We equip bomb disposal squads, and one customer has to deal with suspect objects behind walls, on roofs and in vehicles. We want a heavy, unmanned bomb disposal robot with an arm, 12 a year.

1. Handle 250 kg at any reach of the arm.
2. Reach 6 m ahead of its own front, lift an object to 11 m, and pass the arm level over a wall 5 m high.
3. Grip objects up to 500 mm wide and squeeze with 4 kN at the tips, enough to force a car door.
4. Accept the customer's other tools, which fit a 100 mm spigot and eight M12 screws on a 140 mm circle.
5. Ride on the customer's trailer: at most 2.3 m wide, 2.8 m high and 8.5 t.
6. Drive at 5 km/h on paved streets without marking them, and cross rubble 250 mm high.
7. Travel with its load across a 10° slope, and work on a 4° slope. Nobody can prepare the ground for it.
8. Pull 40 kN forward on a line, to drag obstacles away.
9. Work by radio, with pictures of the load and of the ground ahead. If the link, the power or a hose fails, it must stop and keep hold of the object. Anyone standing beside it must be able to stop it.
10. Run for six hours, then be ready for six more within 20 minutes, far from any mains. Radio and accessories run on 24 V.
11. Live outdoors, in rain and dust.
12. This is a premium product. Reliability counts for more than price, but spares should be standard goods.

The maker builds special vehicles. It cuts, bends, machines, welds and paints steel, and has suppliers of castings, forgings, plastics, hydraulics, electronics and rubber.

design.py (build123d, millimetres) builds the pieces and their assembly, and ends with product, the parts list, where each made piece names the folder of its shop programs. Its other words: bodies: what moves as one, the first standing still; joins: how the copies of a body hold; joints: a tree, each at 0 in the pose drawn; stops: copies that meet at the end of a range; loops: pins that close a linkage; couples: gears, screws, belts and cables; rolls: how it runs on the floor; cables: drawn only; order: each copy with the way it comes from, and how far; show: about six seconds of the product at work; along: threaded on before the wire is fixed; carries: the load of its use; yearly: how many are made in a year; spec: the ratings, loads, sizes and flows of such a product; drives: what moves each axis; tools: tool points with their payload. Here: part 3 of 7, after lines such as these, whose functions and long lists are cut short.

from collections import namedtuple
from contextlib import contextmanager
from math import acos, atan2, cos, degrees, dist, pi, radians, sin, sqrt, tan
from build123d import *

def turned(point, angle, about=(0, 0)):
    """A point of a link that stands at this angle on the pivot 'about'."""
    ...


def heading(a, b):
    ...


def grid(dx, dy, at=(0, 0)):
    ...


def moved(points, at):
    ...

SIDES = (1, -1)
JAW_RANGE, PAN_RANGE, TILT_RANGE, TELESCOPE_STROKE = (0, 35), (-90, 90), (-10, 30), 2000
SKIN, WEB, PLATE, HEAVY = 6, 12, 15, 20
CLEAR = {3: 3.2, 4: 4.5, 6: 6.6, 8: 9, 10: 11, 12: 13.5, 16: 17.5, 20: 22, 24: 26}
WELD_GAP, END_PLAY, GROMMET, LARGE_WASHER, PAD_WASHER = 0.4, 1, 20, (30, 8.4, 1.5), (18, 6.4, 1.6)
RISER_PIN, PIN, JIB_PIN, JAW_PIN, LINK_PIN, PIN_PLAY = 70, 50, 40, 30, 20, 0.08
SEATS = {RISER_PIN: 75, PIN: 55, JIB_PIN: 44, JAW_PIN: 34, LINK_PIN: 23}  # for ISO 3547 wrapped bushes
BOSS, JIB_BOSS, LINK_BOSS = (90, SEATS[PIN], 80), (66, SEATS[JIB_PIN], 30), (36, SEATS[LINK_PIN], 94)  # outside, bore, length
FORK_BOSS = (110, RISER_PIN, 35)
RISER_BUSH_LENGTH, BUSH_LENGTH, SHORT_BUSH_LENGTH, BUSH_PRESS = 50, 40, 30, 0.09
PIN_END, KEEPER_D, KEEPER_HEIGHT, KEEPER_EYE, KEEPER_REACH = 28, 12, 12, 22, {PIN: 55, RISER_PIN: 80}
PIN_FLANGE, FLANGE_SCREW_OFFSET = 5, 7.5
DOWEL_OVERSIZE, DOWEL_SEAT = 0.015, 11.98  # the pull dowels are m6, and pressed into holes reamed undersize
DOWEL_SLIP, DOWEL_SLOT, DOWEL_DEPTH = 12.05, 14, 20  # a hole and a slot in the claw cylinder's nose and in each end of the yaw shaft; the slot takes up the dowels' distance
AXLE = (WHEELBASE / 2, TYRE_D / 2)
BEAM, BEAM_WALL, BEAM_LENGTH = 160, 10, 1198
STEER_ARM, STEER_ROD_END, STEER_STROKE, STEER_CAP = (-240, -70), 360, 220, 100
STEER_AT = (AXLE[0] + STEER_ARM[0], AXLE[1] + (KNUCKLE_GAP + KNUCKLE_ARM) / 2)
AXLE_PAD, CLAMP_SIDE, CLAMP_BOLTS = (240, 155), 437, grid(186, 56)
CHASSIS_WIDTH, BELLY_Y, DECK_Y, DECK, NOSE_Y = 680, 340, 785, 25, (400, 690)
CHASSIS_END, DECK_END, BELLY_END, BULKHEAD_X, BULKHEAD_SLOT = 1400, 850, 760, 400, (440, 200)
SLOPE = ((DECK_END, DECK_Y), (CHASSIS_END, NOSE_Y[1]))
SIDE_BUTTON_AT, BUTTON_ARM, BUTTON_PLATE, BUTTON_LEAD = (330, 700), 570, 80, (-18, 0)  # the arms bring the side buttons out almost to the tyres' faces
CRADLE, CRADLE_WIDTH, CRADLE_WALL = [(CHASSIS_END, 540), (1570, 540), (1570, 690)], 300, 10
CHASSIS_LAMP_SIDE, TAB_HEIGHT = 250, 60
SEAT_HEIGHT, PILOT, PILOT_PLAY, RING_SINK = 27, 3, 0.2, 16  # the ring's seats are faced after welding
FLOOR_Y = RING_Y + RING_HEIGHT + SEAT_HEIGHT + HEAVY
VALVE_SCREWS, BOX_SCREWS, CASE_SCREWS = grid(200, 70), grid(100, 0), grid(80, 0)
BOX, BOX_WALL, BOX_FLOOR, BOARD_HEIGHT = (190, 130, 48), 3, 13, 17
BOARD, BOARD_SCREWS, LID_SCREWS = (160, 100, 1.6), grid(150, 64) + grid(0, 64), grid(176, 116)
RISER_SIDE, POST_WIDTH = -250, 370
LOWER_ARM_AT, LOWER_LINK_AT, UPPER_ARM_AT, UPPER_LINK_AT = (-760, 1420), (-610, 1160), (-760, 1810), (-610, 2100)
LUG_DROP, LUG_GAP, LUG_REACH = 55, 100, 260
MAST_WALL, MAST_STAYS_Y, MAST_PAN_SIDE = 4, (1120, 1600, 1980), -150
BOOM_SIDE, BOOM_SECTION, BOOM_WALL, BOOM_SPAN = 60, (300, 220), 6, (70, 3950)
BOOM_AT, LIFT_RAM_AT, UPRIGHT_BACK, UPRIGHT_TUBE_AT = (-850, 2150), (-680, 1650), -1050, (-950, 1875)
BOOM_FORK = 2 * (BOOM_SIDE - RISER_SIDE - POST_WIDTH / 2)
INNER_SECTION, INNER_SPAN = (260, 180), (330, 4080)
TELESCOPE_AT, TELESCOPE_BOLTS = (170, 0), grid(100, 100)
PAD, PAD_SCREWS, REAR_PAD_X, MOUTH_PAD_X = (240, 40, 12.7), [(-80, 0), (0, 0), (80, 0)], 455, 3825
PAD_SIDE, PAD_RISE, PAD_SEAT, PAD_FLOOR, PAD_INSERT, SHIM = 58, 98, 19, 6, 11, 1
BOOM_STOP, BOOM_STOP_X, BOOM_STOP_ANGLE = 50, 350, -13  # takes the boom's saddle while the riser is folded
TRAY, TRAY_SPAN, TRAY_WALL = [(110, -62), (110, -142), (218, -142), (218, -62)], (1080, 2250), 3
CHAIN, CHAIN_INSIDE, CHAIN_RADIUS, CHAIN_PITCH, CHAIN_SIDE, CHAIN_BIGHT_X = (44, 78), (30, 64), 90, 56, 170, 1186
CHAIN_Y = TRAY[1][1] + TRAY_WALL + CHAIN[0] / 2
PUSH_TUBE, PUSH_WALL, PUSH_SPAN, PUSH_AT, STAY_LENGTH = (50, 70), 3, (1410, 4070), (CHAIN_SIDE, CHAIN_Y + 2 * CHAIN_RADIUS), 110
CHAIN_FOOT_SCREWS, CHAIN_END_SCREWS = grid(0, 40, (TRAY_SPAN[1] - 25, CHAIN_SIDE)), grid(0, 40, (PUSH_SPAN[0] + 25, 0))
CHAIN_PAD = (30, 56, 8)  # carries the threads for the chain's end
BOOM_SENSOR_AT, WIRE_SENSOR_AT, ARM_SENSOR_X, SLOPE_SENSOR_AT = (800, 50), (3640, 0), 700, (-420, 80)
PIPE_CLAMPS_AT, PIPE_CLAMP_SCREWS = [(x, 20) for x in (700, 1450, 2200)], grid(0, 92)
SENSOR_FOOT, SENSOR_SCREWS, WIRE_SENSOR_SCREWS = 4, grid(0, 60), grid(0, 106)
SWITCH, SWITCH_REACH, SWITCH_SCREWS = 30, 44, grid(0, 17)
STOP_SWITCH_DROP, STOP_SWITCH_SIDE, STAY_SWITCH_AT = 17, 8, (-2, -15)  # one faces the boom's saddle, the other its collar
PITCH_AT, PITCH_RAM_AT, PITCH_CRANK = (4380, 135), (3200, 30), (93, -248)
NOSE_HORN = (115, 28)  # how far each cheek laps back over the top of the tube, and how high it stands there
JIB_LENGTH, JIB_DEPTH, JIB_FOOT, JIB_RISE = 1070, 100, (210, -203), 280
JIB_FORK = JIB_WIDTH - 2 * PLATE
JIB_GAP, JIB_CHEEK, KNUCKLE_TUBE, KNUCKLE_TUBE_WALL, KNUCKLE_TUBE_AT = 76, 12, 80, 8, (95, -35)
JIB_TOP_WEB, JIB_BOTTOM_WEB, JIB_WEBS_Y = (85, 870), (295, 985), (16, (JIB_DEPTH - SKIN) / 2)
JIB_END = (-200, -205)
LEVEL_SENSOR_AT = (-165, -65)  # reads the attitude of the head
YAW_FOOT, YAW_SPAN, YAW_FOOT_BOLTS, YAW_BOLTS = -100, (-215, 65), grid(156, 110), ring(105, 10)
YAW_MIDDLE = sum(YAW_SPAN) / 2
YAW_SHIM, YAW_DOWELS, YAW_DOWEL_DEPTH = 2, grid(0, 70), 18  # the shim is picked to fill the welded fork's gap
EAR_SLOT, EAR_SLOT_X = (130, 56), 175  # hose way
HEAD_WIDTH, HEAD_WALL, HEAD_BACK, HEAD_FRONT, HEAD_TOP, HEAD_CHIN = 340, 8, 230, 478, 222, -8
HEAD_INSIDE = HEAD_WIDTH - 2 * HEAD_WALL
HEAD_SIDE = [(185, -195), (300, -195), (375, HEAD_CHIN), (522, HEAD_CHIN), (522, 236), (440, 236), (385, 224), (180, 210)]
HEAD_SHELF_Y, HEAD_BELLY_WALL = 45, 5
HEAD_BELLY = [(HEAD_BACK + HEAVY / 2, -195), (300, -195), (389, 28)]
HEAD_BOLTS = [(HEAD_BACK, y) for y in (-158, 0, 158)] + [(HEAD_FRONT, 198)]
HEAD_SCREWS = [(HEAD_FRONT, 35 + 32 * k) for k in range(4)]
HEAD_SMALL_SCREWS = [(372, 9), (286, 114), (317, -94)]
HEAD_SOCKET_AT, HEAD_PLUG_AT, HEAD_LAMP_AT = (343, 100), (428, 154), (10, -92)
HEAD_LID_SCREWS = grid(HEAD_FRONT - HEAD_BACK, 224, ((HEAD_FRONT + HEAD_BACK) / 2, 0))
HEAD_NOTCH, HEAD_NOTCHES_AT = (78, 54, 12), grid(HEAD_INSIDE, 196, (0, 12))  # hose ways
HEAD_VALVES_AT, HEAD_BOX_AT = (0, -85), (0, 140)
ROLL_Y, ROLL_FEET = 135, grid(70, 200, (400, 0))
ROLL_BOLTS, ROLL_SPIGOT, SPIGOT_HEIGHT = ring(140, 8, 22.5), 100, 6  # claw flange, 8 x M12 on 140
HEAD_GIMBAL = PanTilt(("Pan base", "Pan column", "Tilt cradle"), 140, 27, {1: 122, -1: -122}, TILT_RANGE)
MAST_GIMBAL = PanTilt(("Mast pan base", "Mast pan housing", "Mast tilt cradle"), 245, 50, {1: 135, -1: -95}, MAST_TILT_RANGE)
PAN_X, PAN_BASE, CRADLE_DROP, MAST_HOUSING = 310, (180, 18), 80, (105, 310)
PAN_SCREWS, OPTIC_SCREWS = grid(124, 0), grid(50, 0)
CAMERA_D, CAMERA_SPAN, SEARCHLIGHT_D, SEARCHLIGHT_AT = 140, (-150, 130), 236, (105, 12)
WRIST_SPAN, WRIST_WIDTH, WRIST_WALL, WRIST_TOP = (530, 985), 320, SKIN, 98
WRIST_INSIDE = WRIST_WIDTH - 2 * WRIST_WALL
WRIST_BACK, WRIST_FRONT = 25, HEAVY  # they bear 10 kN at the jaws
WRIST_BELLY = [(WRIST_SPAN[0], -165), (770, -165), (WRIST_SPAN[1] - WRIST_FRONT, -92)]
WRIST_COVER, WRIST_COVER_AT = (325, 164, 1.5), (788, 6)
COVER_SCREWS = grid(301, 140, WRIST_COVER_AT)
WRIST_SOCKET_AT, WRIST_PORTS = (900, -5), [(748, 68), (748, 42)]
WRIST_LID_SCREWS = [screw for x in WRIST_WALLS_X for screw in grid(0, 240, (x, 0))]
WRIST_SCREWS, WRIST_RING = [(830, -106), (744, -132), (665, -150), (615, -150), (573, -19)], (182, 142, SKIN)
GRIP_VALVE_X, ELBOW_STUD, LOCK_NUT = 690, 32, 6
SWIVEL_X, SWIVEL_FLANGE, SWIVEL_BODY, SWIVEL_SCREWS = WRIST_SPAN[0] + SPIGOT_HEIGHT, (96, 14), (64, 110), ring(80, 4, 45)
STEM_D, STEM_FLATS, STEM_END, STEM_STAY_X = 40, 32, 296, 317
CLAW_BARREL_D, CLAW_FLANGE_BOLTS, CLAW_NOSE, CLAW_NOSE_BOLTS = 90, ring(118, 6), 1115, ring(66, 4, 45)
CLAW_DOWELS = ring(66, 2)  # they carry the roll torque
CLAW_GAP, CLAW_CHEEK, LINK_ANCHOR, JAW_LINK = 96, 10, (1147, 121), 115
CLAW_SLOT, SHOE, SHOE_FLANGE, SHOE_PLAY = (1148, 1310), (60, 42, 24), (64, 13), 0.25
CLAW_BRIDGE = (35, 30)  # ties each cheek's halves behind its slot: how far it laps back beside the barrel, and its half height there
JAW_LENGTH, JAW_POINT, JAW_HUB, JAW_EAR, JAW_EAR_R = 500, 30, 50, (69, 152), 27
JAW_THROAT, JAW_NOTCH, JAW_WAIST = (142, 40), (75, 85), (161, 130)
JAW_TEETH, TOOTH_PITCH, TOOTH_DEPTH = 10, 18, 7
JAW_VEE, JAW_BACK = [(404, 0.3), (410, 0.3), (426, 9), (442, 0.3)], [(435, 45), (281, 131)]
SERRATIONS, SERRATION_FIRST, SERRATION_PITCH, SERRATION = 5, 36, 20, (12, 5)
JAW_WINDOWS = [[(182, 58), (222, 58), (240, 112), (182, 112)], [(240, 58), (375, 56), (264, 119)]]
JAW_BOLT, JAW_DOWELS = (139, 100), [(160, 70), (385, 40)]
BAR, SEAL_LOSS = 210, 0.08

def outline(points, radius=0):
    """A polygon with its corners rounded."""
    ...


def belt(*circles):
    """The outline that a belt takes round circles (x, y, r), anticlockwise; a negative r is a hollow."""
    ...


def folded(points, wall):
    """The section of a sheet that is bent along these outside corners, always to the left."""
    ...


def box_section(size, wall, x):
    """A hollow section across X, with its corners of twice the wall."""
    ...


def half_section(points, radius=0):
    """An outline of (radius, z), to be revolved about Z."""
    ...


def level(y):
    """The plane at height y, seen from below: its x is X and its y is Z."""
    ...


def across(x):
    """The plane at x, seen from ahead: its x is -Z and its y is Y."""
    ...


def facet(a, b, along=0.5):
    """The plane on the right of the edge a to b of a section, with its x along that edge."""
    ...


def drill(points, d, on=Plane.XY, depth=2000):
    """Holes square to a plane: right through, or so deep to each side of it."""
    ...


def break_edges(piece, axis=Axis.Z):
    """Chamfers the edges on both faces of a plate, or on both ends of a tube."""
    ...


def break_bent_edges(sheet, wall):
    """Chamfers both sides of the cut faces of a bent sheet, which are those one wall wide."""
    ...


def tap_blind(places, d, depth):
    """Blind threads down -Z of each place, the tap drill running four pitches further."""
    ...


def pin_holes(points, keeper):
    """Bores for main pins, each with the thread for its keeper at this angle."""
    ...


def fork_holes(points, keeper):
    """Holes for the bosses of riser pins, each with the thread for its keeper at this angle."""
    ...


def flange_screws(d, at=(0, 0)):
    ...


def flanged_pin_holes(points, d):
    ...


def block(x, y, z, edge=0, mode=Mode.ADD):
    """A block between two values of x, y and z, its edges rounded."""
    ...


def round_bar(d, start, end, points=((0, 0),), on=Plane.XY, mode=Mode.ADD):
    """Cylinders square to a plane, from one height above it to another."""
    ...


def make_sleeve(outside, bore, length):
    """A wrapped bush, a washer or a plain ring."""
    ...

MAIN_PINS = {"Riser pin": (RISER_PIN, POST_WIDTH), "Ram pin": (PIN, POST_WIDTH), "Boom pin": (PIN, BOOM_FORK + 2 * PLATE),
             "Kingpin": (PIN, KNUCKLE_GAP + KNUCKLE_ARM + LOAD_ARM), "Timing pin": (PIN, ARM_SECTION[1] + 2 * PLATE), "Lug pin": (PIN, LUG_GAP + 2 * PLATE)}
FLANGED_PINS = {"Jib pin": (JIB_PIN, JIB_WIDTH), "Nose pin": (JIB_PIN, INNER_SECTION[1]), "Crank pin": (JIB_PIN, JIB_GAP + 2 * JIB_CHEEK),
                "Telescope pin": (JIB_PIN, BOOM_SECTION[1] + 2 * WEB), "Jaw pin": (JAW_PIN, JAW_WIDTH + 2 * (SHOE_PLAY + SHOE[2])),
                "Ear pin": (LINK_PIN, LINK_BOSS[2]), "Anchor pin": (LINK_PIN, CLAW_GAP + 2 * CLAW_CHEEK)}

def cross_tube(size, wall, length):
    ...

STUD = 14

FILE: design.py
def make_mast_shelf():
    with BuildPart() as p:
        extrude(belt((0, MAST_PAN_SIDE, PAN_BASE[0] / 2), (25, 25, 15), (-25, 25, 15)), SKIN / 2, both=True)
        drill(moved(PAN_SCREWS, (0, MAST_PAN_SIDE)), 6)
        Hole(GROMMET / 2)
    return p.part


def upright_outline(points):
    with BuildSketch() as s:
        add(outline([(UPRIGHT_BACK, 1780), *points, (UPRIGHT_BACK, 2200)]))
        fillet([v for v in s.vertices() if v.X > UPRIGHT_BACK], 60)
    return s.sketch


def make_upright_middle():
    with BuildPart() as p:
        extrude(upright_outline([(-760, 1570), (-600, 1570), (-480, 2180), (-820, 2260)]), PLATE / 2, both=True)
        break_edges(p)
        pin_holes([LIFT_RAM_AT], -90)
        drill([BOOM_AT], PIN)
        drill([UPPER_ARM_AT, UPPER_LINK_AT], FORK_BOSS[0] + WELD_GAP)
    return p.part


def make_upright_riser_side():
    with BuildPart() as p:
        extrude(upright_outline([(-660, 1670), (-470, 2200)]), PLATE / 2, both=True)
        break_edges(p)
        fork_holes([UPPER_ARM_AT, UPPER_LINK_AT], 180)
    return p.part


def make_upright_boom_side():
    with BuildPart() as p:
        extrude(upright_outline([(-760, 1570), (-570, 1570), (-790, 2260)]), PLATE / 2, both=True)
        break_edges(p)
        pin_holes([BOOM_AT], 180)
        drill([LIFT_RAM_AT], PIN)
    return p.part


UPRIGHT_WIDTH = POST_WIDTH + BOOM_FORK + PLATE


def make_upright_back():
    with BuildPart() as p:
        Box(UPRIGHT_WIDTH, 420, PLATE)
        break_edges(p)
    return p.part


def make_upright_tube():
    return cross_tube(BEAM, BEAM_WALL, POST_WIDTH - 2 * PLATE)


def make_boom_fork_tube():
    return cross_tube(BEAM, BEAM_WALL, BOOM_FORK)


# ---------------------------------------------------------------- Boom

def pad_seats(x, section, rises):
    """Places on the four walls of a section, Z outward: two on top, two below, and these on each side."""
    seats = [Pos(x, up * section[0] / 2, side * PAD_SIDE) * Rot(-90 * up, 0, 0) for up in SIDES for side in SIDES]
    return seats + [Pos(x, y, side * section[1] / 2) * Rot(90 - 90 * side, 0, 0) for y in rises for side in SIDES]


MOUTH_SEATS = pad_seats(MOUTH_PAD_X, BOOM_SECTION, (PAD_RISE, -PAD_RISE))
REAR_SEATS = pad_seats(REAR_PAD_X, INNER_SECTION, (0,))


def make_outer_boom():
    with BuildPart() as p:
        extrude(box_section(BOOM_SECTION, BOOM_WALL, BOOM_SPAN[0]), BOOM_SPAN[1] - BOOM_SPAN[0])
        break_edges(p, Axis.X)
        drill([TELESCOPE_AT], JIB_PIN)
        drill(moved(SENSOR_SCREWS, BOOM_SENSOR_AT) + moved(WIRE_SENSOR_SCREWS, WIRE_SENSOR_AT), 6, Plane.XY.offset(-BOOM_SECTION[1] / 2), BOOM_WALL)
        drill([screw for at in PIPE_CLAMPS_AT for screw in moved(PIPE_CLAMP_SCREWS, at)], 6, Plane.XY.offset(BOOM_SECTION[1] / 2), BOOM_WALL)
        for seat in MOUTH_SEATS:
            drill(PAD_SCREWS, CLEAR[8], Plane(seat), BOOM_WALL)
    return p.part


def make_boom_cheek():
    with BuildPart() as p:
        extrude(belt((0, 0, 85), (150, -85, 40), (400, 0, 50), (150, 85, 40)), WEB / 2, both=True)
        break_edges(p)
        Hole((BOSS[0] + WELD_GAP) / 2)
        flanged_pin_holes([TELESCOPE_AT], JIB_PIN)
    return p.part


def make_boom_collar():
    height, width = BOOM_SECTION
    with BuildPart() as p:
        with BuildSketch():
            RectangleRounded(width + 44, height + 50, 25)
            RectangleRounded(width + WELD_GAP, height + WELD_GAP, 2 * BOOM_WALL, mode=Mode.SUBTRACT)
        extrude(amount=WEB / 2, both=True)
        break_edges(p)
    return p.part


def make_boom_saddle():
    with BuildPart() as p:
        Box(2 * LUG_REACH + 130, BOOM_SECTION[1] - 4 * BOOM_WALL, WEB)
        fillet(p.edges().filter_by(Axis.Z), 50)
        break_edges(p)
    return p.part


def make_boom_rest():
    with BuildPart() as p:
        with BuildSketch() as s:
            add(outline([(0, -125), (195, -125), (195, -20), (0, 85)]))
            fillet(s.vertices().group_by(Axis.X)[-1], 12)
        extrude(amount=WEB / 2, both=True)
        drill([(60, -25), (140, -65)], 40)
    return p.part


def make_boom_rest_foot():
    with BuildPart() as p:
        Box(120, 195, WEB)
    return p.part


def boom_stop_height():
    angle = radians(BOOM_STOP_ANGLE)
    return round(BOOM_AT[1] + (BOOM_STOP_X - BOOM_AT[0]) * tan(angle) - (BOOM_SECTION[0] / 2 + WEB) / cos(angle) - FLOOR_Y)


STOP_SWITCH_SEAT = Plane((boom_stop_height() - STOP_SWITCH_DROP - SWITCH_REACH, -BOOM_STOP / 2, STOP_SWITCH_SIDE), (1, 0, 0), (0, -1, 0)).location
STAY_SWITCH_SEAT = Pos(*STAY_SWITCH_AT, WEB / 2) * Rot(0, 0, -90)


def make_boom_stop():
    """A square bar along X, its top mitred to lie flat under the saddle."""
    half = BOOM_STOP / 2
    top = [(boom_stop_height() - y * tan(radians(BOOM_STOP_ANGLE)), y) for y in (-half, half)]
    with BuildPart() as p:
        extrude(outline([(0, half), (0, -half), *top]), half, both=True)
        tap_blind([STOP_SWITCH_SEAT * Pos(*at) for at in SWITCH_SCREWS], 6, 10)
    return p.part


def make_hose_tray():
    with BuildPart() as p:
        extrude(folded(TRAY, TRAY_WALL), (TRAY_SPAN[1] - TRAY_SPAN[0]) / 2, both=True)
        break_bent_edges(p, TRAY_WALL)
        drill([(z, sum(TRAY_SPAN) / 2 - x) for x, z in CHAIN_FOOT_SCREWS], CLEAR[6], level(0))
    return p.part


def chain_run(start, end, y):
    """A straight run of the drag chain, open between the cross bars of its links."""
    for (height, width), mode in ((CHAIN, Mode.ADD), (CHAIN_INSIDE, Mode.SUBTRACT)):
        block((start, end), (y - height / 2, y + height / 2), (-width / 2, width / 2), mode=mode)
    with Locations(*[(x + CHAIN_PITCH / 2, y) for x in range(start, end - CHAIN_PITCH, CHAIN_PITCH)]):
        Box(CHAIN_PITCH / 2, CHAIN[0], CHAIN_INSIDE[1], mode=Mode.SUBTRACT)


def make_drag_chain():
    axis = Axis((CHAIN_BIGHT_X, CHAIN_Y + CHAIN_RADIUS, 0), (0, 0, -1))
    with BuildPart() as p:
        with BuildSketch(Plane.YZ.offset(CHAIN_BIGHT_X)):
            with Locations((CHAIN_Y, 0)):
                Rectangle(*CHAIN)
                Rectangle(*CHAIN_INSIDE, mode=Mode.SUBTRACT)
        revolve(axis=axis, revolution_arc=180)
        with Locations(axis.position), PolarLocations(CHAIN_RADIUS, 5, 108, 180):
            Box(CHAIN[0] + 6, CHAIN_PITCH / 2, CHAIN_INSIDE[1], mode=Mode.SUBTRACT)
        chain_run(CHAIN_BIGHT_X, TRAY_SPAN[1], CHAIN_Y)
        drill(moved(CHAIN_FOOT_SCREWS, (0, -CHAIN_SIDE)), 6, level(CHAIN_Y - CHAIN[0] / 2), 10)
    return p.part


def make_drag_chain_end():
    """The upper run, with the tongue that lies on the push tube."""
    mouth, top = PUSH_SPAN[0], PUSH_TUBE[0] / 2 + CHAIN_PAD[2]
    with BuildPart() as p:
        chain_run(CHAIN_BIGHT_X + END_PLAY, mouth, 0)
        block((mouth - 30, mouth), (CHAIN[0] / 2, top), (-30, 30))
        block((mouth - 30, mouth + 40), (top, top + SKIN), (-30, 30))
        drill(CHAIN_END_SCREWS, CLEAR[6], level(0))
    return p.part


def make_push_tube():
    with BuildPart() as p:
        extrude(box_section(PUSH_TUBE, PUSH_WALL, PUSH_SPAN[0]), PUSH_SPAN[1] - PUSH_SPAN[0])
        break_edges(p, Axis.X)
    return p.part


def make_chain_pad():
    with BuildPart() as p:
        with Locations((CHAIN_END_SCREWS[0][0], 0)):
            Box(*CHAIN_PAD)
        drill(CHAIN_END_SCREWS, 6)
    return p.part


def make_push_tube_stay():
    with BuildPart() as p:
        Box(PUSH_AT[0] - (PUSH_TUBE[1] + INNER_SECTION[1]) / 2, STAY_LENGTH, WEB)
        drill(SWITCH_SCREWS, 6, Plane(STAY_SWITCH_SEAT))
    return p.part


def make_inner_boom():
    with BuildPart() as p:
        extrude(box_section(INNER_SECTION, BOOM_WALL, INNER_SPAN[0]), INNER_SPAN[1] - INNER_SPAN[0])
        break_edges(p, Axis.X)
        flanged_pin_holes([PITCH_RAM_AT], JIB_PIN)
        for seat in REAR_SEATS:
            drill(PAD_SCREWS, 6, Plane(seat), BOOM_WALL)
    return p.part


def make_inner_boom_end():
    with BuildPart() as p:
        Box(INNER_SECTION[1] - BOOM_WALL, INNER_SECTION[0] - BOOM_WALL, WEB)
        fillet(p.edges().filter_by(Axis.Z), 9)
        Hole(39)
        drill(TELESCOPE_BOLTS, 12)
    return p.part


def wear_pad(hole):
    with BuildPart() as p:
        with BuildSketch():
            RectangleRounded(*PAD[:2], 8)
        extrude(amount=PAD[2])
        with Locations(*[(x, y, PAD[2]) for x, y in PAD_SCREWS]):
            CounterBoreHole(hole / 2, PAD_SEAT / 2, PAD[2] - PAD_FLOOR)
    return p.part


def make_rear_pad():
    return wear_pad(CLEAR[6])


def make_mouth_pad():
    return wear_pad(PAD_INSERT)


def make_pad_shim():
    """Changed for a thicker or thinner one to set the boom's play."""
    with BuildPart() as p:
        with BuildSketch():
            RectangleRounded(*PAD[:2], 8)
        extrude(amount=SHIM)
        drill(PAD_SCREWS, CLEAR[8])
    return p.part


def make_pad_insert():
    with BuildPart() as p:
        round_bar(PAD_INSERT + BUSH_PRESS, 0, PAD_FLOOR)  # its knurl
        round_bar(PAD_SEAT - 1, PAD_FLOOR, PAD_FLOOR + 2.5)
        Hole(8 / 2)
    return p.part


def nose_outline():
    """A tongue inside the tube, a horn on top of it, and the eye of the pitch pin."""
    end, top, (lap, rise) = INNER_SPAN[1], INNER_SECTION[0] / 2, NOSE_HORN
    with BuildSketch() as s:
        add(belt((*PITCH_RAM_AT, 60), (end - 300, -92, 20), (end, -92, 20), (end + 100, -52, -50), (*PITCH_AT, 58), (end + 10, top + rise - 20, 20),
                 (end - lap, top + 2, 2), (end - 9, top - 9, -9), (end - 300, 92, 20)))
        with Locations((end, top)):
            Rectangle(20, 9, align=Align.MAX, mode=Mode.SUBTRACT)
    return s.sketch


def make_nose_cheek():
    with BuildPart() as p:
        extrude(nose_outline(), PLATE / 2, both=True)
        break_edges(p)
        drill([PITCH_AT, PITCH_RAM_AT], JIB_PIN)
        drill(flange_screws(JIB_PIN, PITCH_AT) + flange_screws(JIB_PIN, PITCH_RAM_AT), CLEAR[6])
    return p.part


def make_nose_doubler():
    """It carries the tube's side wall on, outside the cheek, to the pitch pin."""
    with BuildPart() as p:
        extrude(nose_outline(), BOOM_WALL / 2, both=True)
        split(bisect_by=across(INNER_SPAN[1]))
        break_edges(p)
        flanged_pin_holes([PITCH_AT], JIB_PIN)
    return p.part


# ---------------------------------------------------------------- Jib

KNUCKLE_PINS = [(0, 0), JIB_FOOT, (JIB_FOOT[0], JIB_FOOT[1] + JIB_RISE)]
END_PINS = [JIB_END, (JIB_END[0], JIB_END[1] + JIB_RISE)]


def make_jib_knuckle():
    with BuildPart() as p:
        extrude(belt((0, 0, 54), (*PITCH_CRANK, 48), *[(*pin, 48) for pin in KNUCKLE_PINS[1:]]), JIB_CHEEK / 2, both=True)
        break_edges(p)
        drill(KNUCKLE_PINS, JIB_BOSS[0] + WELD_GAP)
        flanged_pin_holes([PITCH_CRANK], JIB_PIN)
    return p.part


def make_jib_knuckle_tube():
    return cross_tube(KNUCKLE_TUBE, KNUCKLE_TUBE_WALL, JIB_GAP)


def make_jib_bar():
    ends = [(0, 0), (JIB_LENGTH, 0)]
    with BuildPart() as p:
        extrude(belt(*[(*end, JIB_DEPTH / 2) for end in ends]), PLATE / 2, both=True)
        drill(ends, JIB_PIN)
        break_edges(p)
        drill([screw for end in ends for screw in flange_screws(JIB_PIN, end)], 6)
    return p.part


def make_jib_top_web():
    with BuildPart() as p:
        Box(JIB_TOP_WEB[1] - JIB_TOP_WEB[0], JIB_FORK, SKIN)
        break_edges(p)
        drill(SENSOR_SCREWS, 6)
    return p.part


def make_jib_bottom_web():
    with BuildPart() as p:
        Box(JIB_BOTTOM_WEB[1] - JIB_BOTTOM_WEB[0], JIB_FORK, SKIN)
        break_edges(p)
    return p.part


def make_jib_end_cheek():
    face = YAW_FOOT - PLATE
    with BuildPart() as p:
        extrude(belt((*END_PINS[1], 48), (*END_PINS[0], 48), (face - 5, YAW_MIDDLE - 110, 5), (face - 5, YAW_MIDDLE + 110, 5)), JIB_CHEEK / 2, both=True)
        break_edges(p)
        drill(END_PINS, JIB_BOSS[0] + WELD_GAP)
        drill(moved(SENSOR_SCREWS, LEVEL_SENSOR_AT), 6)
    return p.part


def make_jib_end_face():
    with BuildPart() as p:
        Box(204, 240, PLATE)
        fillet(p.edges().filter_by(Axis.Z), 25)
        break_edges(p)
        drill(YAW_FOOT_BOLTS, CLEAR[16])
    return p.part


# ---------------------------------------------------------------- Head

YAW_HALF = (YAW_SPAN[1] - YAW_SPAN[0]) / 2


def make_yaw_actuator():
    """The housing about Y, its foot toward the jib."""
    with BuildPart() as p:
        round_bar(190, 22 - YAW_HALF, YAW_HALF - 22, on=level(0))
        chamfer(p.edges().filter_by(GeomType.CIRCLE), 4)
        block((YAW_FOOT, YAW_FOOT + 30), (-80, 80), (-98, 98), 4)
        block((YAW_FOOT + 20, -40), (-70, 70), (-50, 50))
        block((-30, 30), (-45, 45), (80, 125), 3)
        drill([(0, 0)], 90.1, level(0))
        drill(YAW_FOOT_BOLTS, 16, across(YAW_FOOT), 30)
    return p.part


def make_yaw_shaft():
    with BuildPart() as p:
        round_bar(90, -YAW_HALF, YAW_HALF, on=level(0))
        for side in SIDES:
            round_bar(130, 0, side * 21.9, on=level(side * YAW_HALF))
            drill(YAW_BOLTS, 12, level(side * YAW_HALF), 20)
            drill(YAW_DOWELS[:1], DOWEL_SLIP, level(side * YAW_HALF), YAW_DOWEL_DEPTH)
            with BuildSketch(level(side * YAW_HALF)):
                with Locations(YAW_DOWELS[1]):
                    SlotOverall(DOWEL_SLOT, DOWEL_SLIP, rotation=90)
            extrude(amount=YAW_DOWEL_DEPTH, both=True, mode=Mode.SUBTRACT)
    return p.part


def make_head_ear():
    back = HEAD_BACK - HEAVY / 2
    with BuildPart() as p:
        with BuildSketch() as s:
            add(outline([(back, -135), (back, 135), (-20, 116), (-76, 45), (-76, -45), (-20, -116)]))
            fillet([v for v in s.vertices() if v.X < 0], 25)
            with Locations((EAR_SLOT_X, 0)):
                SlotOverall(*EAR_SLOT, rotation=90, mode=Mode.SUBTRACT)
        extrude(amount=PLATE / 2, both=True)
        break_edges(p)
        drill(YAW_BOLTS, CLEAR[12])
        drill(YAW_DOWELS, DOWEL_SEAT)
    return p.part


def make_yaw_shim():
    with BuildPart() as p:
        round_bar(130, 0, YAW_SHIM)
        drill(YAW_BOLTS + YAW_DOWELS, CLEAR[12])
    return p.part


def edge_threads(x):
    """Threads for the side plates and the lid in the edges of the head's cross wall at x."""
    for points, d, depth in ((HEAD_BOLTS, 12, 22), (HEAD_SCREWS, 8, 16)):
        places = [Pos(side * HEAD_INSIDE / 2, y) * Rot(0, 90 * side, 0) for at, y in points if at == x for side in SIDES]
        if places:
            tap_blind(places, d, depth)
    tap_blind([Pos(z, HEAD_TOP) * Rot(-90, 0, 0) for at, z in HEAD_LID_SCREWS if at == x], 8, 14)

def make_head_back():
    with BuildPart() as p:
        block((-HEAD_INSIDE / 2, HEAD_INSIDE / 2), (YAW_SPAN[0] - YAW_SHIM - PLATE, HEAD_TOP), (-HEAVY / 2, HEAVY / 2))
        with BuildSketch():
            with Locations(*HEAD_NOTCHES_AT):
                RectangleRounded(*HEAD_NOTCH)
        extrude(amount=HEAVY, both=True, mode=Mode.SUBTRACT)
        break_edges(p)
        drill(moved(VALVE_SCREWS, HEAD_VALVES_AT) + moved(BOX_SCREWS, HEAD_BOX_AT), CLEAR[8])
        edge_threads(HEAD_BACK)
    return p.part


def make_head_front():
    with BuildPart() as p:
        block((-HEAD_INSIDE / 2, HEAD_INSIDE / 2), (HEAD_CHIN, HEAD_TOP), (-HEAVY / 2, HEAVY / 2))
        extrude(belt((0, ROLL_Y, 78), (0, HEAD_TOP + 10, 78)), HEAVY, both=True, mode=Mode.SUBTRACT)
        break_edges(p)
        edge_threads(HEAD_FRONT)
    return p.part


def make_head_shelf():
    with BuildPart() as p:
        block((HEAD_BACK + HEAVY / 2, HEAD_FRONT - HEAVY / 2), (-HEAD_INSIDE / 2, HEAD_INSIDE / 2), (-PLATE / 2, PLATE / 2))
        drill(ROLL_FEET, 12)
        drill(grid(0, 250, (310, 0)), 44)
    return p.part


def make_head_belly():
    with BuildPart() as p:
        extrude(folded(HEAD_BELLY, HEAD_BELLY_WALL), HEAD_INSIDE / 2, both=True)
    return p.part


def make_head_side():
    with BuildPart() as p:
        extrude(outline(HEAD_SIDE, 8), HEAD_WALL / 2, both=True)
        break_edges(p)
        drill(HEAD_BOLTS, CLEAR[12])
        drill(HEAD_SCREWS, CLEAR[8])
        drill(HEAD_SMALL_SCREWS, 6)
        drill([HEAD_SOCKET_AT, HEAD_PLUG_AT], CLEAR[12])
    return p.part


def make_head_lid():
    with BuildPart() as p:
        block((HEAD_BACK - 30, HEAD_FRONT + 40), (0.5 - HEAD_INSIDE / 2, HEAD_INSIDE / 2 - 0.5), (-SKIN / 2, SKIN / 2))
        fillet(p.edges().filter_by(Axis.Z), 6)
        break_edges(p)
        drill(HEAD_LID_SCREWS, CLEAR[8])
        drill(moved(PAN_SCREWS, (PAN_X, 0)), 6)
        drill([(PAN_X, 0)], 30)
    return p.part


def make_roll_actuator():
    """The housing about X, on feet."""
    foot = HEAD_SHELF_Y - ROLL_Y
    with BuildPart() as p:
        round_bar(150, 335, WRIST_SPAN[0] - 24, on=Plane.YZ)
        chamfer(p.edges().filter_by(GeomType.CIRCLE), 4)
        block((345, 455), (foot, foot + 20), (-118, 118))
        block((345, 455), (foot, -40), (-50, 50))
        drill([(0, 0)], 90.1, Plane.YZ)
        drill(ROLL_FEET, CLEAR[12], level(0))
    return p.part


def make_roll_shaft():
    with BuildPart() as p:
        round_bar(ROLL_SPIGOT, WRIST_SPAN[0], SWIVEL_X, on=Plane.YZ)
        chamfer(p.edges().sort_by(Axis.X)[-1], 1)
        round_bar(165, WRIST_SPAN[0] - 23.9, WRIST_SPAN[0], on=Plane.YZ)
        round_bar(90, 325, WRIST_SPAN[0], on=Plane.YZ)
        round_bar(120, 322, 334.9, on=Plane.YZ)
        drill([(0, 0)], 44, Plane.YZ)
        drill(ROLL_BOLTS, 12, across(WRIST_SPAN[0]), 22)
        drill(SWIVEL_SCREWS, 6, across(SWIVEL_X), 14)
    return p.part


def make_swivel_barrel():
    """It turns with the wrist, on the roll shaft's spigot."""
    face = across(SWIVEL_X)
    with BuildPart() as p:
        for d, length in (SWIVEL_FLANGE, SWIVEL_BODY):
            round_bar(d, 0, length, on=face)
        chamfer(p.edges().sort_by(Axis.X)[-1], 3)
        round_bar(STEM_D + 0.1, 0, 90, on=face, mode=Mode.SUBTRACT)
        round_bar(STEM_D + 8.1, 89.9, 100.1, on=face, mode=Mode.SUBTRACT)
        drill(SWIVEL_SCREWS, CLEAR[6], face)
    return p.part


def make_swivel_stem():
    """It reaches back through the hollow shaft; its ports lie in the flats by which the stay holds it."""
    with BuildPart() as p:
        round_bar(STEM_D, STEM_END, SWIVEL_X + 90, on=Plane.YZ)
        chamfer(p.edges().sort_by(Axis.X)[0], 1)
        round_bar(STEM_D + 8, 90, 100, on=across(SWIVEL_X))
        for side in SIDES:
            block((STEM_END, STEM_STAY_X + SKIN), (-STEM_D, STEM_D), sorted((side * STEM_FLATS / 2, side * STEM_D)), mode=Mode.SUBTRACT)
    return p.part


def make_swivel_stay():
    with BuildPart() as p:
        with BuildSketch():
            add(outline([(-45, HEAD_SHELF_Y), (45, HEAD_SHELF_Y), (30, ROLL_Y + 15), (-30, ROLL_Y + 15)]))
            with Locations((0, ROLL_Y)):
                RectangleRounded(STEM_FLATS + WELD_GAP, STEM_D + 8, 4, mode=Mode.SUBTRACT)
        extrude(amount=SKIN / 2, both=True)
    return p.part


def make_tool_socket():
    with BuildPart() as p:
        block((-22, 22), (-22, 22), (0, 10), 2)
        round_bar(26, 10, 18)
        round_bar(12, -20, 0)
    return p.part


def make_breather():
    with BuildPart() as p:
        revolve(half_section([(0, -20), (6, -20), (6, 0), (22, 0), (22, 6), (16, 12), (0, 12)]), Axis.Z)
    return p.part


def make_hose_elbow():
    """ISO 8434-1, 6L: the stud stands out past its lock nut for the hose's union nut."""
    with BuildPart() as p:
        block((-10, 10), (-10, 10), (0, 24), 2)
        round_bar(16, 0, 30, [(0, 14)], Plane.YZ)
        round_bar(12, -ELBOW_STUD, 0)
        round_bar(4, -ELBOW_STUD, 17, mode=Mode.SUBTRACT)
        round_bar(3.5, 0, 30, [(0, 14)], Plane.YZ, Mode.SUBTRACT)
    return p.part


# ---------------------------------------------------------------- Pan and tilt heads

def make_pan_base():
    with BuildPart() as p:
        round_bar(PAN_BASE[0], 0, PAN_BASE[1])
        fillet(p.edges().sort_by(Axis.Z)[-1], 6)
        round_bar(30, PAN_BASE[1], 50)
        round_bar(40, 50, 58)
        drill(PAN_SCREWS, CLEAR[6])
    return p.part


def pan_bearings(gimbal):
    """A column stands on its base along Z; the tilt shaft crosses it along Y."""
    round_bar(30.1, 0, 50, mode=Mode.SUBTRACT)
    round_bar(40.1, 49.9, 58.1, mode=Mode.SUBTRACT)
    drill([(0, gimbal.height)], 25.1, Plane.XZ)


def make_pan_column():
    with BuildPart() as p:
        block((-48, 26), (-HEAD_GIMBAL.flank, HEAD_GIMBAL.flank), (PAN_BASE[1] + 0.1, HEAD_GIMBAL.height + 40), 12)
        pan_bearings(HEAD_GIMBAL)
    return p.part


def make_mast_pan_housing():
    half, (foot, top) = MAST_GIMBAL.flank, MAST_HOUSING
    with BuildPart() as p:
        block((-half, half), (-half, half), (foot, top), 14)
        round_bar(2 * half - 10, PAN_BASE[1] + 0.1, foot + 20)
        pan_bearings(MAST_GIMBAL)
    return p.part


def make_tilt_cradle(gimbal):
    with BuildPart() as p:
        Cylinder(25 / 2, 2 * gimbal.flank + SKIN)
        for side, z in gimbal.optics_z.items():
            face = side * (gimbal.flank + 0.1)
            block((-34, 16), (-CRADLE_DROP - SKIN, 22), sorted((face, side * (gimbal.flank + SKIN))))
            block((-36, 36), (-CRADLE_DROP - SKIN, -CRADLE_DROP), sorted((face, z + side * 20)))
            drill(moved(OPTIC_SCREWS, (0, z)), CLEAR[6], level(0))
    return p.part


def make_camera():
    (back, front), r = CAMERA_SPAN, CAMERA_D / 2
    with BuildPart() as p:
        with BuildSketch(Plane.YZ.offset(back - 6)):
            Circle(r + 7)
            Circle(r - 2, mode=Mode.SUBTRACT)
            split(bisect_by=Plane.YZ.offset(5))
        extrude(amount=front - back + 14)
        revolve(outline([(back, 0), (front - 14, 0), (front - 14, r - 22), (front, r - 18), (front, r - 5), (front - 5, r), (front - 32, r), (front - 32, r - 3),
                         (back + 28, r - 3), (back + 28, r), (back + 8, r), (back, r - 8)]), Axis.X)
        block((-45, 45), (-CRADLE_DROP, 10 - r), (-20, 20))
        drill(OPTIC_SCREWS, 6, level(-CRADLE_DROP), 14)
    return p.part


def make_camera_window():
    with BuildPart() as p:
        round_bar(CAMERA_D - 44, CAMERA_SPAN[1] - 14, CAMERA_SPAN[1] - 9, on=Plane.YZ)
    return p.part


def make_thermal_camera():
    with BuildPart() as p:
        block((-55, 45), (-33, 33), (-33, 33), 5)
        round_bar(42, 45, 62, on=Plane.YZ)
        round_bar(32, 56, 62, on=Plane.YZ, mode=Mode.SUBTRACT)
        block((-34, 34), (-CRADLE_DROP, -30), (-7, 7))
        drill(OPTIC_SCREWS, 6, level(-CRADLE_DROP), 14)
    return p.part


SEARCHLIGHT_AXIS = Axis((0, SEARCHLIGHT_AT[1], 0), (1, 0, 0))


def make_searchlight():
    r = SEARCHLIGHT_D / 2
    rim = moved([(-30, r - 6), (-24, r), (-4, r), (0, r - 4), (0, r - 11), (-10, r - 11), (-10, 0), (-135, 0)], SEARCHLIGHT_AT)
    with BuildPart() as p:
        with BuildSketch():
            with BuildLine():
                Polyline(*rim)
                RadiusArc(rim[-1], rim[0], 190)
            make_face()
        revolve(axis=SEARCHLIGHT_AXIS)
        block((-36, 36), (-CRADLE_DROP, 0), (-18, 18))
        block((-40, 38), (-CRADLE_DROP - 30, -CRADLE_DROP), (-r, r), mode=Mode.SUBTRACT)
        drill(OPTIC_SCREWS, 6, level(-CRADLE_DROP), 14)
    return p.part


def make_searchlight_lens():
    r = SEARCHLIGHT_D / 2 - 11
    edge = moved([(-2, r), (-10, r), (-10, 0), (10, 0)], SEARCHLIGHT_AT)
    with BuildPart() as p:
        with BuildSketch():
            with BuildLine():
                Polyline(*edge)
                TangentArc(edge[-1], edge[0], tangent=(0, 1))
            make_face()
        revolve(axis=SEARCHLIGHT_AXIS)
    return p.part


# ---------------------------------------------------------------- Wrist and claw

def make_wrist_side():
    with BuildPart() as p:
        extrude(outline([*WRIST_BELLY, (WRIST_SPAN[1], WRIST_BELLY[2][1]), (WRIST_SPAN[1], WRIST_TOP), (WRIST_SPAN[0], WRIST_TOP)], 2), WRIST_WALL / 2, both=True)
        break_edges(p)
        drill(COVER_SCREWS + WRIST_SCREWS, 6)
        drill([WRIST_SOCKET_AT, *WRIST_PORTS], CLEAR[12])
    return p.part


def wrist_wall(bottom, thickness):
    top = WRIST_TOP - WRIST_WALL
    with BuildPart() as p:
        block((-WRIST_INSIDE / 2, WRIST_INSIDE / 2), (bottom, top), (-thickness / 2, thickness / 2))
        break_edges(p)
        tap_blind([Pos(z, top) * Rot(-90, 0, 0) for _, z in WRIST_LID_SCREWS[:2]], 6, 14)
    return p.part


def make_wrist_back():
    with BuildPart() as p:
        add(wrist_wall(WRIST_BELLY[0][1] + WRIST_WALL, WRIST_BACK))
        Hole((ROLL_SPIGOT + PILOT_PLAY) / 2)
        drill(ROLL_BOLTS, CLEAR[12])
    return p.part


def make_wrist_front():
    with BuildPart() as p:
        add(wrist_wall(WRIST_BELLY[2][1], WRIST_FRONT))
        Hole((CLAW_BARREL_D + PILOT_PLAY) / 2)
        drill(CLAW_FLANGE_BOLTS, 10)
    return p.part


def make_wrist_ring():
    return make_sleeve(*WRIST_RING)


def make_wrist_belly():
    with BuildPart() as p:
        extrude(folded(WRIST_BELLY, WRIST_WALL), WRIST_INSIDE / 2, both=True)
        break_bent_edges(p, WRIST_WALL)
        drill(moved(CASE_SCREWS, (GRIP_VALVE_X, 0)), CLEAR[8], level(0))
    return p.part


def make_wrist_lid():
    with BuildPart() as p:
        block((WRIST_SPAN[0] - 3, WRIST_SPAN[1] + 3), (0.5 - WRIST_INSIDE / 2, WRIST_INSIDE / 2 - 0.5), (-WRIST_WALL / 2, WRIST_WALL / 2))
        break_edges(p)
        drill(WRIST_LID_SCREWS, CLEAR[6])
    return p.part


def make_wrist_cover():
    with BuildPart() as p:
        with Locations(WRIST_COVER_AT):
            Box(*WRIST_COVER)
        fillet(p.edges().filter_by(Axis.Z), 4)
        break_edges(p)
        drill(COVER_SCREWS, CLEAR[6])
        drill([WRIST_SOCKET_AT, *WRIST_PORTS], CLEAR[12])
    return p.part


def make_claw_base():
    with BuildPart() as p:
        with BuildSketch():
            Rectangle(CLAW_GAP, 170)
            Circle(19, mode=Mode.SUBTRACT)
            SlotOverall(76, 18, rotation=90, mode=Mode.SUBTRACT)
        extrude(amount=PLATE / 2, both=True)
        drill(CLAW_NOSE_BOLTS, CLEAR[10])
        drill(CLAW_DOWELS, DOWEL_SEAT)
    return p.part


def make_claw_cheek():
    (x, y), (lap, rise) = LINK_ANCHOR, CLAW_BRIDGE
    half = [*[(end, SHOE[1] / 2 + SHOE_PLAY) for end in CLAW_SLOT], (CLAW_SLOT[1], 45), (1280, 98), (x + 45, 108), (x + 22, y + 30), (CLAW_NOSE, y + 30),
            (CLAW_NOSE, y - 30), (CLAW_NOSE - lap, rise)]
    with BuildPart() as p:
        extrude(outline(half + [(a, -b) for a, b in half[::-1]], 10), CLAW_CHEEK / 2, both=True)
        break_edges(p)
        flanged_pin_holes([(x, y), (x, -y)], LINK_PIN)
    return p.part


def make_guide_shoe():
    """Carries an end of the jaws' pin in the cheek's slot, so that the piston rod only pulls and pushes."""
    with BuildPart() as p:
        Box(*SHOE, align=(Align.CENTER, Align.CENTER, Align.MIN))
        Box(SHOE[0], *SHOE_FLANGE, align=(Align.CENTER, Align.CENTER, Align.MIN))
        flanged_pin_holes([(0, 0)], JAW_PIN)
    return p.part


def make_jaw_link():
    with BuildPart() as p:
        extrude(belt((0, 0, 29), (JAW_LINK, 0, JAW_EAR_R)), WEB / 2, both=True)
        Hole((LINK_BOSS[0] + WELD_GAP) / 2)
        flanged_pin_holes([(JAW_LINK, 0)], LINK_PIN)
    return p.part


def jaw_plate(thickness, heel, tip=JAW_LENGTH - JAW_POINT):
    """The toothed finger with its two windows, closed at the back by this heel. Teeth, serrations and tip stay sharp, to bite."""
    x, y = JAW_THROAT
    teeth = [(x + TOOTH_PITCH * k / 2, y - TOOTH_DEPTH * (k % 2)) for k in range(2 * JAW_TEETH + 1)]
    with BuildPart() as p:
        with BuildSketch():
            add(outline([*teeth, *JAW_VEE, (tip, 0.3), (tip, 4), *JAW_BACK, JAW_WAIST, *heel]))
            back = Pos(*JAW_BACK[0]) * Rot(0, 0, heading(*JAW_BACK))
            with Locations(*[back * Pos(SERRATION_FIRST + SERRATION_PITCH * k, 0) for k in range(SERRATIONS)]):
                add(outline([(0, 0), (0, -1), (SERRATION[0], -1), SERRATION]), mode=Mode.SUBTRACT)
            for window in JAW_WINDOWS:
                add(outline(window, 10), mode=Mode.SUBTRACT)
        extrude(amount=thickness / 2, both=True)
        drill([JAW_BOLT], CLEAR[10])
        drill(JAW_DOWELS, 10)
    return p.part


EAR_FLANKS = [turned((JAW_EAR_R, 0), angle, JAW_EAR) for angle in (55, 215)]


def make_jaw_blade():
    with BuildPart() as p:
        add(jaw_plate(WEB, [*EAR_FLANKS, JAW_NOTCH, (10, 42), (36, -30)]))
        round_bar(2 * JAW_HUB, -WEB / 2, WEB / 2)
        round_bar(2 * JAW_EAR_R, -WEB / 2, WEB / 2, [JAW_EAR])
        Hole(SEATS[JAW_PIN] / 2)
        drill([JAW_EAR], SEATS[LINK_PIN])
    return p.part


def make_jaw_filler():
    with BuildPart() as p:
        add(jaw_plate(PLATE, [*EAR_FLANKS, JAW_NOTCH]))
        round_bar(2 * JAW_EAR_R, -PLATE / 2, PLATE / 2, [JAW_EAR])
        drill([JAW_EAR], SEATS[LINK_PIN])
    return p.part


def make_jaw_core():
    return jaw_plate(PLATE, [(118, 125), (100, 72)], JAW_LENGTH)


# ---------------------------------------------------------------- Where each copy stands, in the order of assembly

PLACES, BODIES, JOINS, JOINTS, LOOPS, DRIVES, WHEELS, BARRELS = {}, {"chassis": []}, [], [], [], [], [], {}
BENCHES, TRAVEL = [[]], 120
AHEAD, BEHIND, ABOVE, BELOW, ACROSS = (1, 0, 0), (-1, 0, 0), (0, 1, 0), (0, -1, 0), (0, 0, 1)
UP, DOWN, FORE, AFT = Rot(-90, 0, 0), Rot(90, 0, 0), Rot(0, 90, 0), Rot(0, -90, 0)  # where a piece's Z points


def outward(side):
    return Rot(90 - 90 * side, 0, 0)


def from_pose(limits, angle):
    return [limit - angle for limit in limits]


class Link:
    """A body of the robot with its frame. What is put on it joins that body and the order of assembly."""

    def __init__(self, body, frame):
        self.body, self.frame = body, frame

    def at(self, place, body=None):
        return Link(body or self.body, self.frame * place)

    def point(self, *xyz):
        return list((self.frame * Pos(*xyz)).position)

    def way(self, xyz):
        return list(Vector(self.point(*xyz)) - self.frame.position)

    def copy(self, piece, place=Location()):
        PLACES.setdefault(piece, []).append(self.frame * place)
        name = f"{piece}-{len(PLACES[piece])}"
        BODIES.setdefault(self.body, []).append(name)
        return name

    def step(self, names, way, travel=TRAVEL):
        """'way' is a direction, or a list of straight moves from the place outward."""
        move = {"path": [self.way(leg) for leg in way]} if isinstance(way, list) else {"from": self.way(way), "travel": travel}
        BENCHES[-1].append({"put": names, **move})
        return names

    def put(self, piece, place=Location(), way=None, weld=(), press=(), travel=TRAVEL):
        name = self.copy(piece, place)
        (self if way else self.at(place)).step([name], way or ACROSS, travel)
        JOINS.extend([[name, other, "weld"] for other in weld] + [[name, other, "press"] for other in press])  # MAG fillet welds
        return name

    def screws(self, piece, face, points, way=ACROSS):
        length = piece.rpartition("x")[2]
        return self.at(face).step([self.copy(piece, face * Pos(*point)) for point in points], way, int(length) + 5 if length.isdigit() else 40)

    def unit(self, pieces, place, way=ACROSS):
        return self.at(place).step([self.copy(piece, place) for piece in pieces], way, 60)

    @contextmanager
    def bench(self, name, way, travel=700):
        """What is put inside is built aside, and then comes as one."""
        BENCHES.append([])
        yield self
        steps = BENCHES.pop()
        BENCHES[-1].append({"group": name, "steps": steps})
        self.step(["@" + name], way, travel)

    def joint(self, name, on, axis=ACROSS, limits=None, kind="hinge"):
        JOINTS.append({"name": name, "type": kind, "on": on.body, "moves": self.body, "at": self.point(0, 0, 0), "axis": self.way(axis)})
        if limits:
            JOINTS[-1]["range"] = list(limits)
        return self

    def loop(self, other, at, axis=ACROSS):
        LOOPS.append({"between": [self.body, other.body], "at": self.point(*at), "axis": self.way(axis)})


def drive(joint, by, rated, peak, speed):
    DRIVES.append({"joint": joint, "by": by, "rated": rated, "peak": peak, "speed": speed, "brake": True})


def cylinder_drive(joint, by, effort, speed):
    drive(joint, by, (1 - SEAL_LOSS) * effort // 100 * 100, effort // 100 * 100, speed)


def weld_bosses(link, pivots, width, cheeks, piece="Boss"):
    """A boss through each cheek at each pivot; gives their seats for the bushes."""
    faces = [(Pos(*pivot, side * (width / 2 - END_PLAY)) * outward(side), cheek) for pivot in pivots for side, cheek in zip(SIDES, cheeks)]
    return [(link.at(face), link.put(piece, face, weld=[cheek])) for face, cheek in faces]


def press_bushes(seats, piece="Bush 50", length=BUSH_LENGTH):
    for seat, boss_name in seats:
        seat.put(piece, Pos(0, 0, -length), press=[boss_name])


def weld_fork_bosses(link, pivots, plates):
    """A boss in each plate of a fork at each riser pivot, flush with its outer face."""
    for pivot in pivots:
        for side, plate in zip(SIDES, plates):
            link.put("Fork boss", Pos(*pivot, side * POST_WIDTH / 2) * outward(side), (0, 0, -side), [plate])


def weld_through_boss(link, piece, length, at, cheeks):
    """Gives its two seats for the bushes."""
    name = link.put(piece, Pos(*at), weld=cheeks, travel=length)
    return [(link.at(Pos(*at, side * length / 2) * outward(side)), name) for side in SIDES]


def fit_main_pin(link, piece, at, keeper, side=-1, way=None):
    d, span = MAIN_PINS[piece]
    face, reach = link.at(Pos(*at) * Rot(0, 0, keeper) * outward(side) * Pos(0, 0, span / 2)), KEEPER_REACH[d]
    face.put(piece, way=way, travel=span + 10)
    face.put("Keeper" if d == PIN else "Long keeper", Pos(reach, 0), [(d + 10, 0, 0), (0, 0, 10)])
    face.screws("Cap screw M10x35", Pos(0, 0, KEEPER_EYE), [(reach, 0)])


def fit_flanged_pin(link, piece, at, side=-1):
    d, span = FLANGED_PINS[piece]
    face = link.at(Pos(*at) * outward(side) * Pos(0, 0, span / 2))
    face.put(piece, travel=span + 10)
    face.screws("Button screw M6x12", Pos(0, 0, PIN_FLANGE), flange_screws(d))


def strut(name, link, base, moved_link, eye):
    """The barrel and the rod of a cylinder from a point of one link to a point of another."""
    end = tuple((link.frame.inverse() * moved_link.frame * Pos(*eye)).position)[:2]
    barrel = BARRELS[name] = link.at(Pos(*base) * Rot(0, 0, heading(base, end)), f"{name} barrel").joint(f"{name} barrel", link)
    rod = barrel.at(Pos(dist(base, end), 0), f"{name} rod").joint(f"{name} rod", barrel, AHEAD, kind="slide")
    rod.loop(moved_link, (0, 0))
    return barrel, rod


def fit_ram(name, link, base, moved_link, eye, way):
    barrel, rod = strut(name, link, base, moved_link, eye)
    return link.step([barrel.copy(f"{name.capitalize()} barrel"), rod.copy(f"{name.capitalize()} rod")], way, 1250)


def screw_from_behind(seat, wall, points):
    """M8 screws through a wall into the unit on it."""
    seat.screws({SKIN: "Cap screw M8x16", WEB: "Cap screw M8x20", HEAVY: "Cap screw M8x30"}[wall], Pos(0, 0, -wall) * outward(-1), points)


def fit_unit(seat, piece, wall, points, way=ACROSS):
    seat.put(piece, way=way)
    screw_from_behind(seat, wall, points)


def fit_on_foot(seat, piece="Inclinometer", points=SENSOR_SCREWS):
    seat.put(piece)
    seat.screws("Cap screw M6x10", Pos(0, 0, SENSOR_FOOT), points)


def fit_on_stud(seat, pieces, wall=SKIN, washer=False):
    """A lamp, camera or aerial, its stud through a wall and a nut behind; a plastic wall takes a large washer."""
    seat.unit(pieces, Location())
    if washer:
        seat.put("Washer 8", Pos(0, 0, -wall) * outward(-1), travel=STUD)
        wall += LARGE_WASHER[2]
    seat.put("Nut M8", Pos(0, 0, -wall) * outward(-1), travel=STUD)


def fit_control_box(seat, wall, way=ACROSS, name=None):
    with seat.bench(f"{name or seat.body} control box", way):
        seat.put("Control box")
        seat.put("Driver board", Pos(0, 0, BOARD_HEIGHT))
        seat.screws("Cap screw M3x8", Pos(0, 0, BOARD_HEIGHT + BOARD[2]), BOARD_SCREWS)
        seat.put("Control box lid", Pos(0, 0, BOX[2]))
        seat.screws("Cap screw M4x12", Pos(0, 0, BOX[2] + BOX_WALL), LID_SCREWS)
    screw_from_behind(seat, wall, BOX_SCREWS)


def fit_pan_tilt(name, gimbal, seat, pan_angle, tilt_angle, optics):
    """A pan and tilt head on a plate, with what it carries on each side."""
    pan = seat.at(Rot(0, pan_angle, 0), f"{name} pan").joint(f"{name} pan", seat, ABOVE, from_pose(PAN_RANGE, pan_angle))
    tilt = pan.at(Pos(0, gimbal.height) * Rot(0, 0, tilt_angle), f"{name} tilt").joint(f"{name} tilt", pan, ACROSS, from_pose(gimbal.tilt_range, tilt_angle))
    base, column, cradle = gimbal.pieces
    with seat.bench(name, ABOVE):
        parts = seat.step([seat.copy(base, UP), pan.copy(column, UP), tilt.copy(cradle)], ABOVE)
        for side, pieces in optics.items():
            tilt.unit(pieces, Pos(0, 0, gimbal.optics_z[side]), (0, 0, side))
            tilt.screws("Button screw M6x16", Pos(0, -CRADLE_DROP - SKIN, gimbal.optics_z[side]) * DOWN, OPTIC_SCREWS)
    for x, _ in PAN_SCREWS:
        seat.put("Cap screw M6x25", Pos(x, PAN_BASE[1]) * UP, [(0, 27, 0), (4 * x, 0, 0)])
    drive(f"{name} pan", parts[:2], 20, 30, 30)
    drive(f"{name} tilt", parts[1:], 20, 30, 30)
    return pan, tilt


LAMP, DRIVING_CAMERA = ["Work lamp", "Work lamp lens"], ["Driving camera", "Driving camera lens"]
CAMERA, SEARCHLIGHT = ["Camera", "Camera window"], ["Searchlight", "Searchlight lens"]

# Chassis weldment
chassis = Link("chassis", Plane((0, 0, 0), (0, -1, 0), (-1, 0, 0)).location)
ENDS = {"front": chassis, "rear": chassis.at(Rot(0, 180, 0))}
BEAM_TOP = AXLE[1] + BEAM / 2
LAMP_FOOT = facet(*SLOPE[::-1], 0.75).offset(SKIN).origin
LAMP_TABS = [Pos(LAMP_FOOT.X + SKIN / 2, LAMP_FOOT.Y + TAB_HEIGHT, side * CHASSIS_LAMP_SIDE) * FORE for side in SIDES]
CAMERA_TABS = [Pos(AXLE[0] + 45, BEAM_TOP + PLATE + TAB_HEIGHT, side * 472) * FORE for side in SIDES]
BUTTON_FOOT = facet(*SLOPE[::-1], 0.25).offset(SKIN).origin
BUTTON_TAB = Pos(BUTTON_FOOT.X + SKIN / 2, BUTTON_FOOT.Y + TAB_HEIGHT) * FORE
belly = chassis.put("Belly", Pos(0, BELLY_Y + WEB / 2) * UP)
bulkheads = [end.put("Bulkhead", Pos(BULKHEAD_X, (DECK_Y + BELLY_Y + WEB) / 2) * FORE, ABOVE, [belly]) for end in ENDS.values()]
flanks = [chassis.put("Chassis side", Pos(0, 0, side * (CHASSIS_WIDTH - PLATE) / 2), (0, 0, side), [belly, *bulkheads]) for side in SIDES]
deck = chassis.put("Deck", Pos(0, DECK_Y + DECK / 2) * UP, weld=[*flanks, *bulkheads])
chassis.put("Deck seat", Pos(0, DECK_Y + DECK) * UP, weld=[deck])
for end, near in zip(ENDS.values(), (flanks, flanks[::-1])):
    end.put("Steering shelf", Pos(STEER_AT[0], STEER_AT[1] - (STEER_CAP + PLATE) / 2) * DOWN, weld=flanks)
    end.put("Chassis end", Pos(CHASSIS_END - HEAVY / 2, sum(NOSE_Y) / 2) * AFT, AHEAD, flanks)
    end.put("Chassis slope", facet(*SLOPE[::-1]).offset(SKIN / 2).location, weld=flanks)
    for side, flank in zip(SIDES, near):
        pad = end.put("Axle pad", Pos(AXLE[0], BEAM_TOP + PLATE / 2, side * CLAMP_SIDE) * Rot(90 * side, 0, 0), (0, 0, side), [flank])
        end.put("Gusset", Pos(AXLE[0], BEAM_TOP + PLATE, side * CHASSIS_WIDTH / 2) * Rot(0, -90 * side, 0), (0, 0, side), [flank, pad])
shelf = chassis.put("Winch cradle", way=AHEAD, weld=["Chassis end-1"])
for side in SIDES:
    chassis.put("Winch cheek", Pos(0, 0, side * (CRADLE_WIDTH + WEB) / 2), (0, 0, side), [shelf, "Chassis end-1"])
for tab, foot in zip([*LAMP_TABS, *CAMERA_TABS, BUTTON_TAB], ["Chassis slope-1", "Chassis slope-1", "Axle pad-1", "Axle pad-2", "Chassis slope-1"]):
    chassis.put("Lamp tab", tab, ABOVE, [foot])
side_buttons = [chassis.at(Pos(*SIDE_BUTTON_AT, side * CHASSIS_WIDTH / 2) * outward(side)) for side in SIDES]
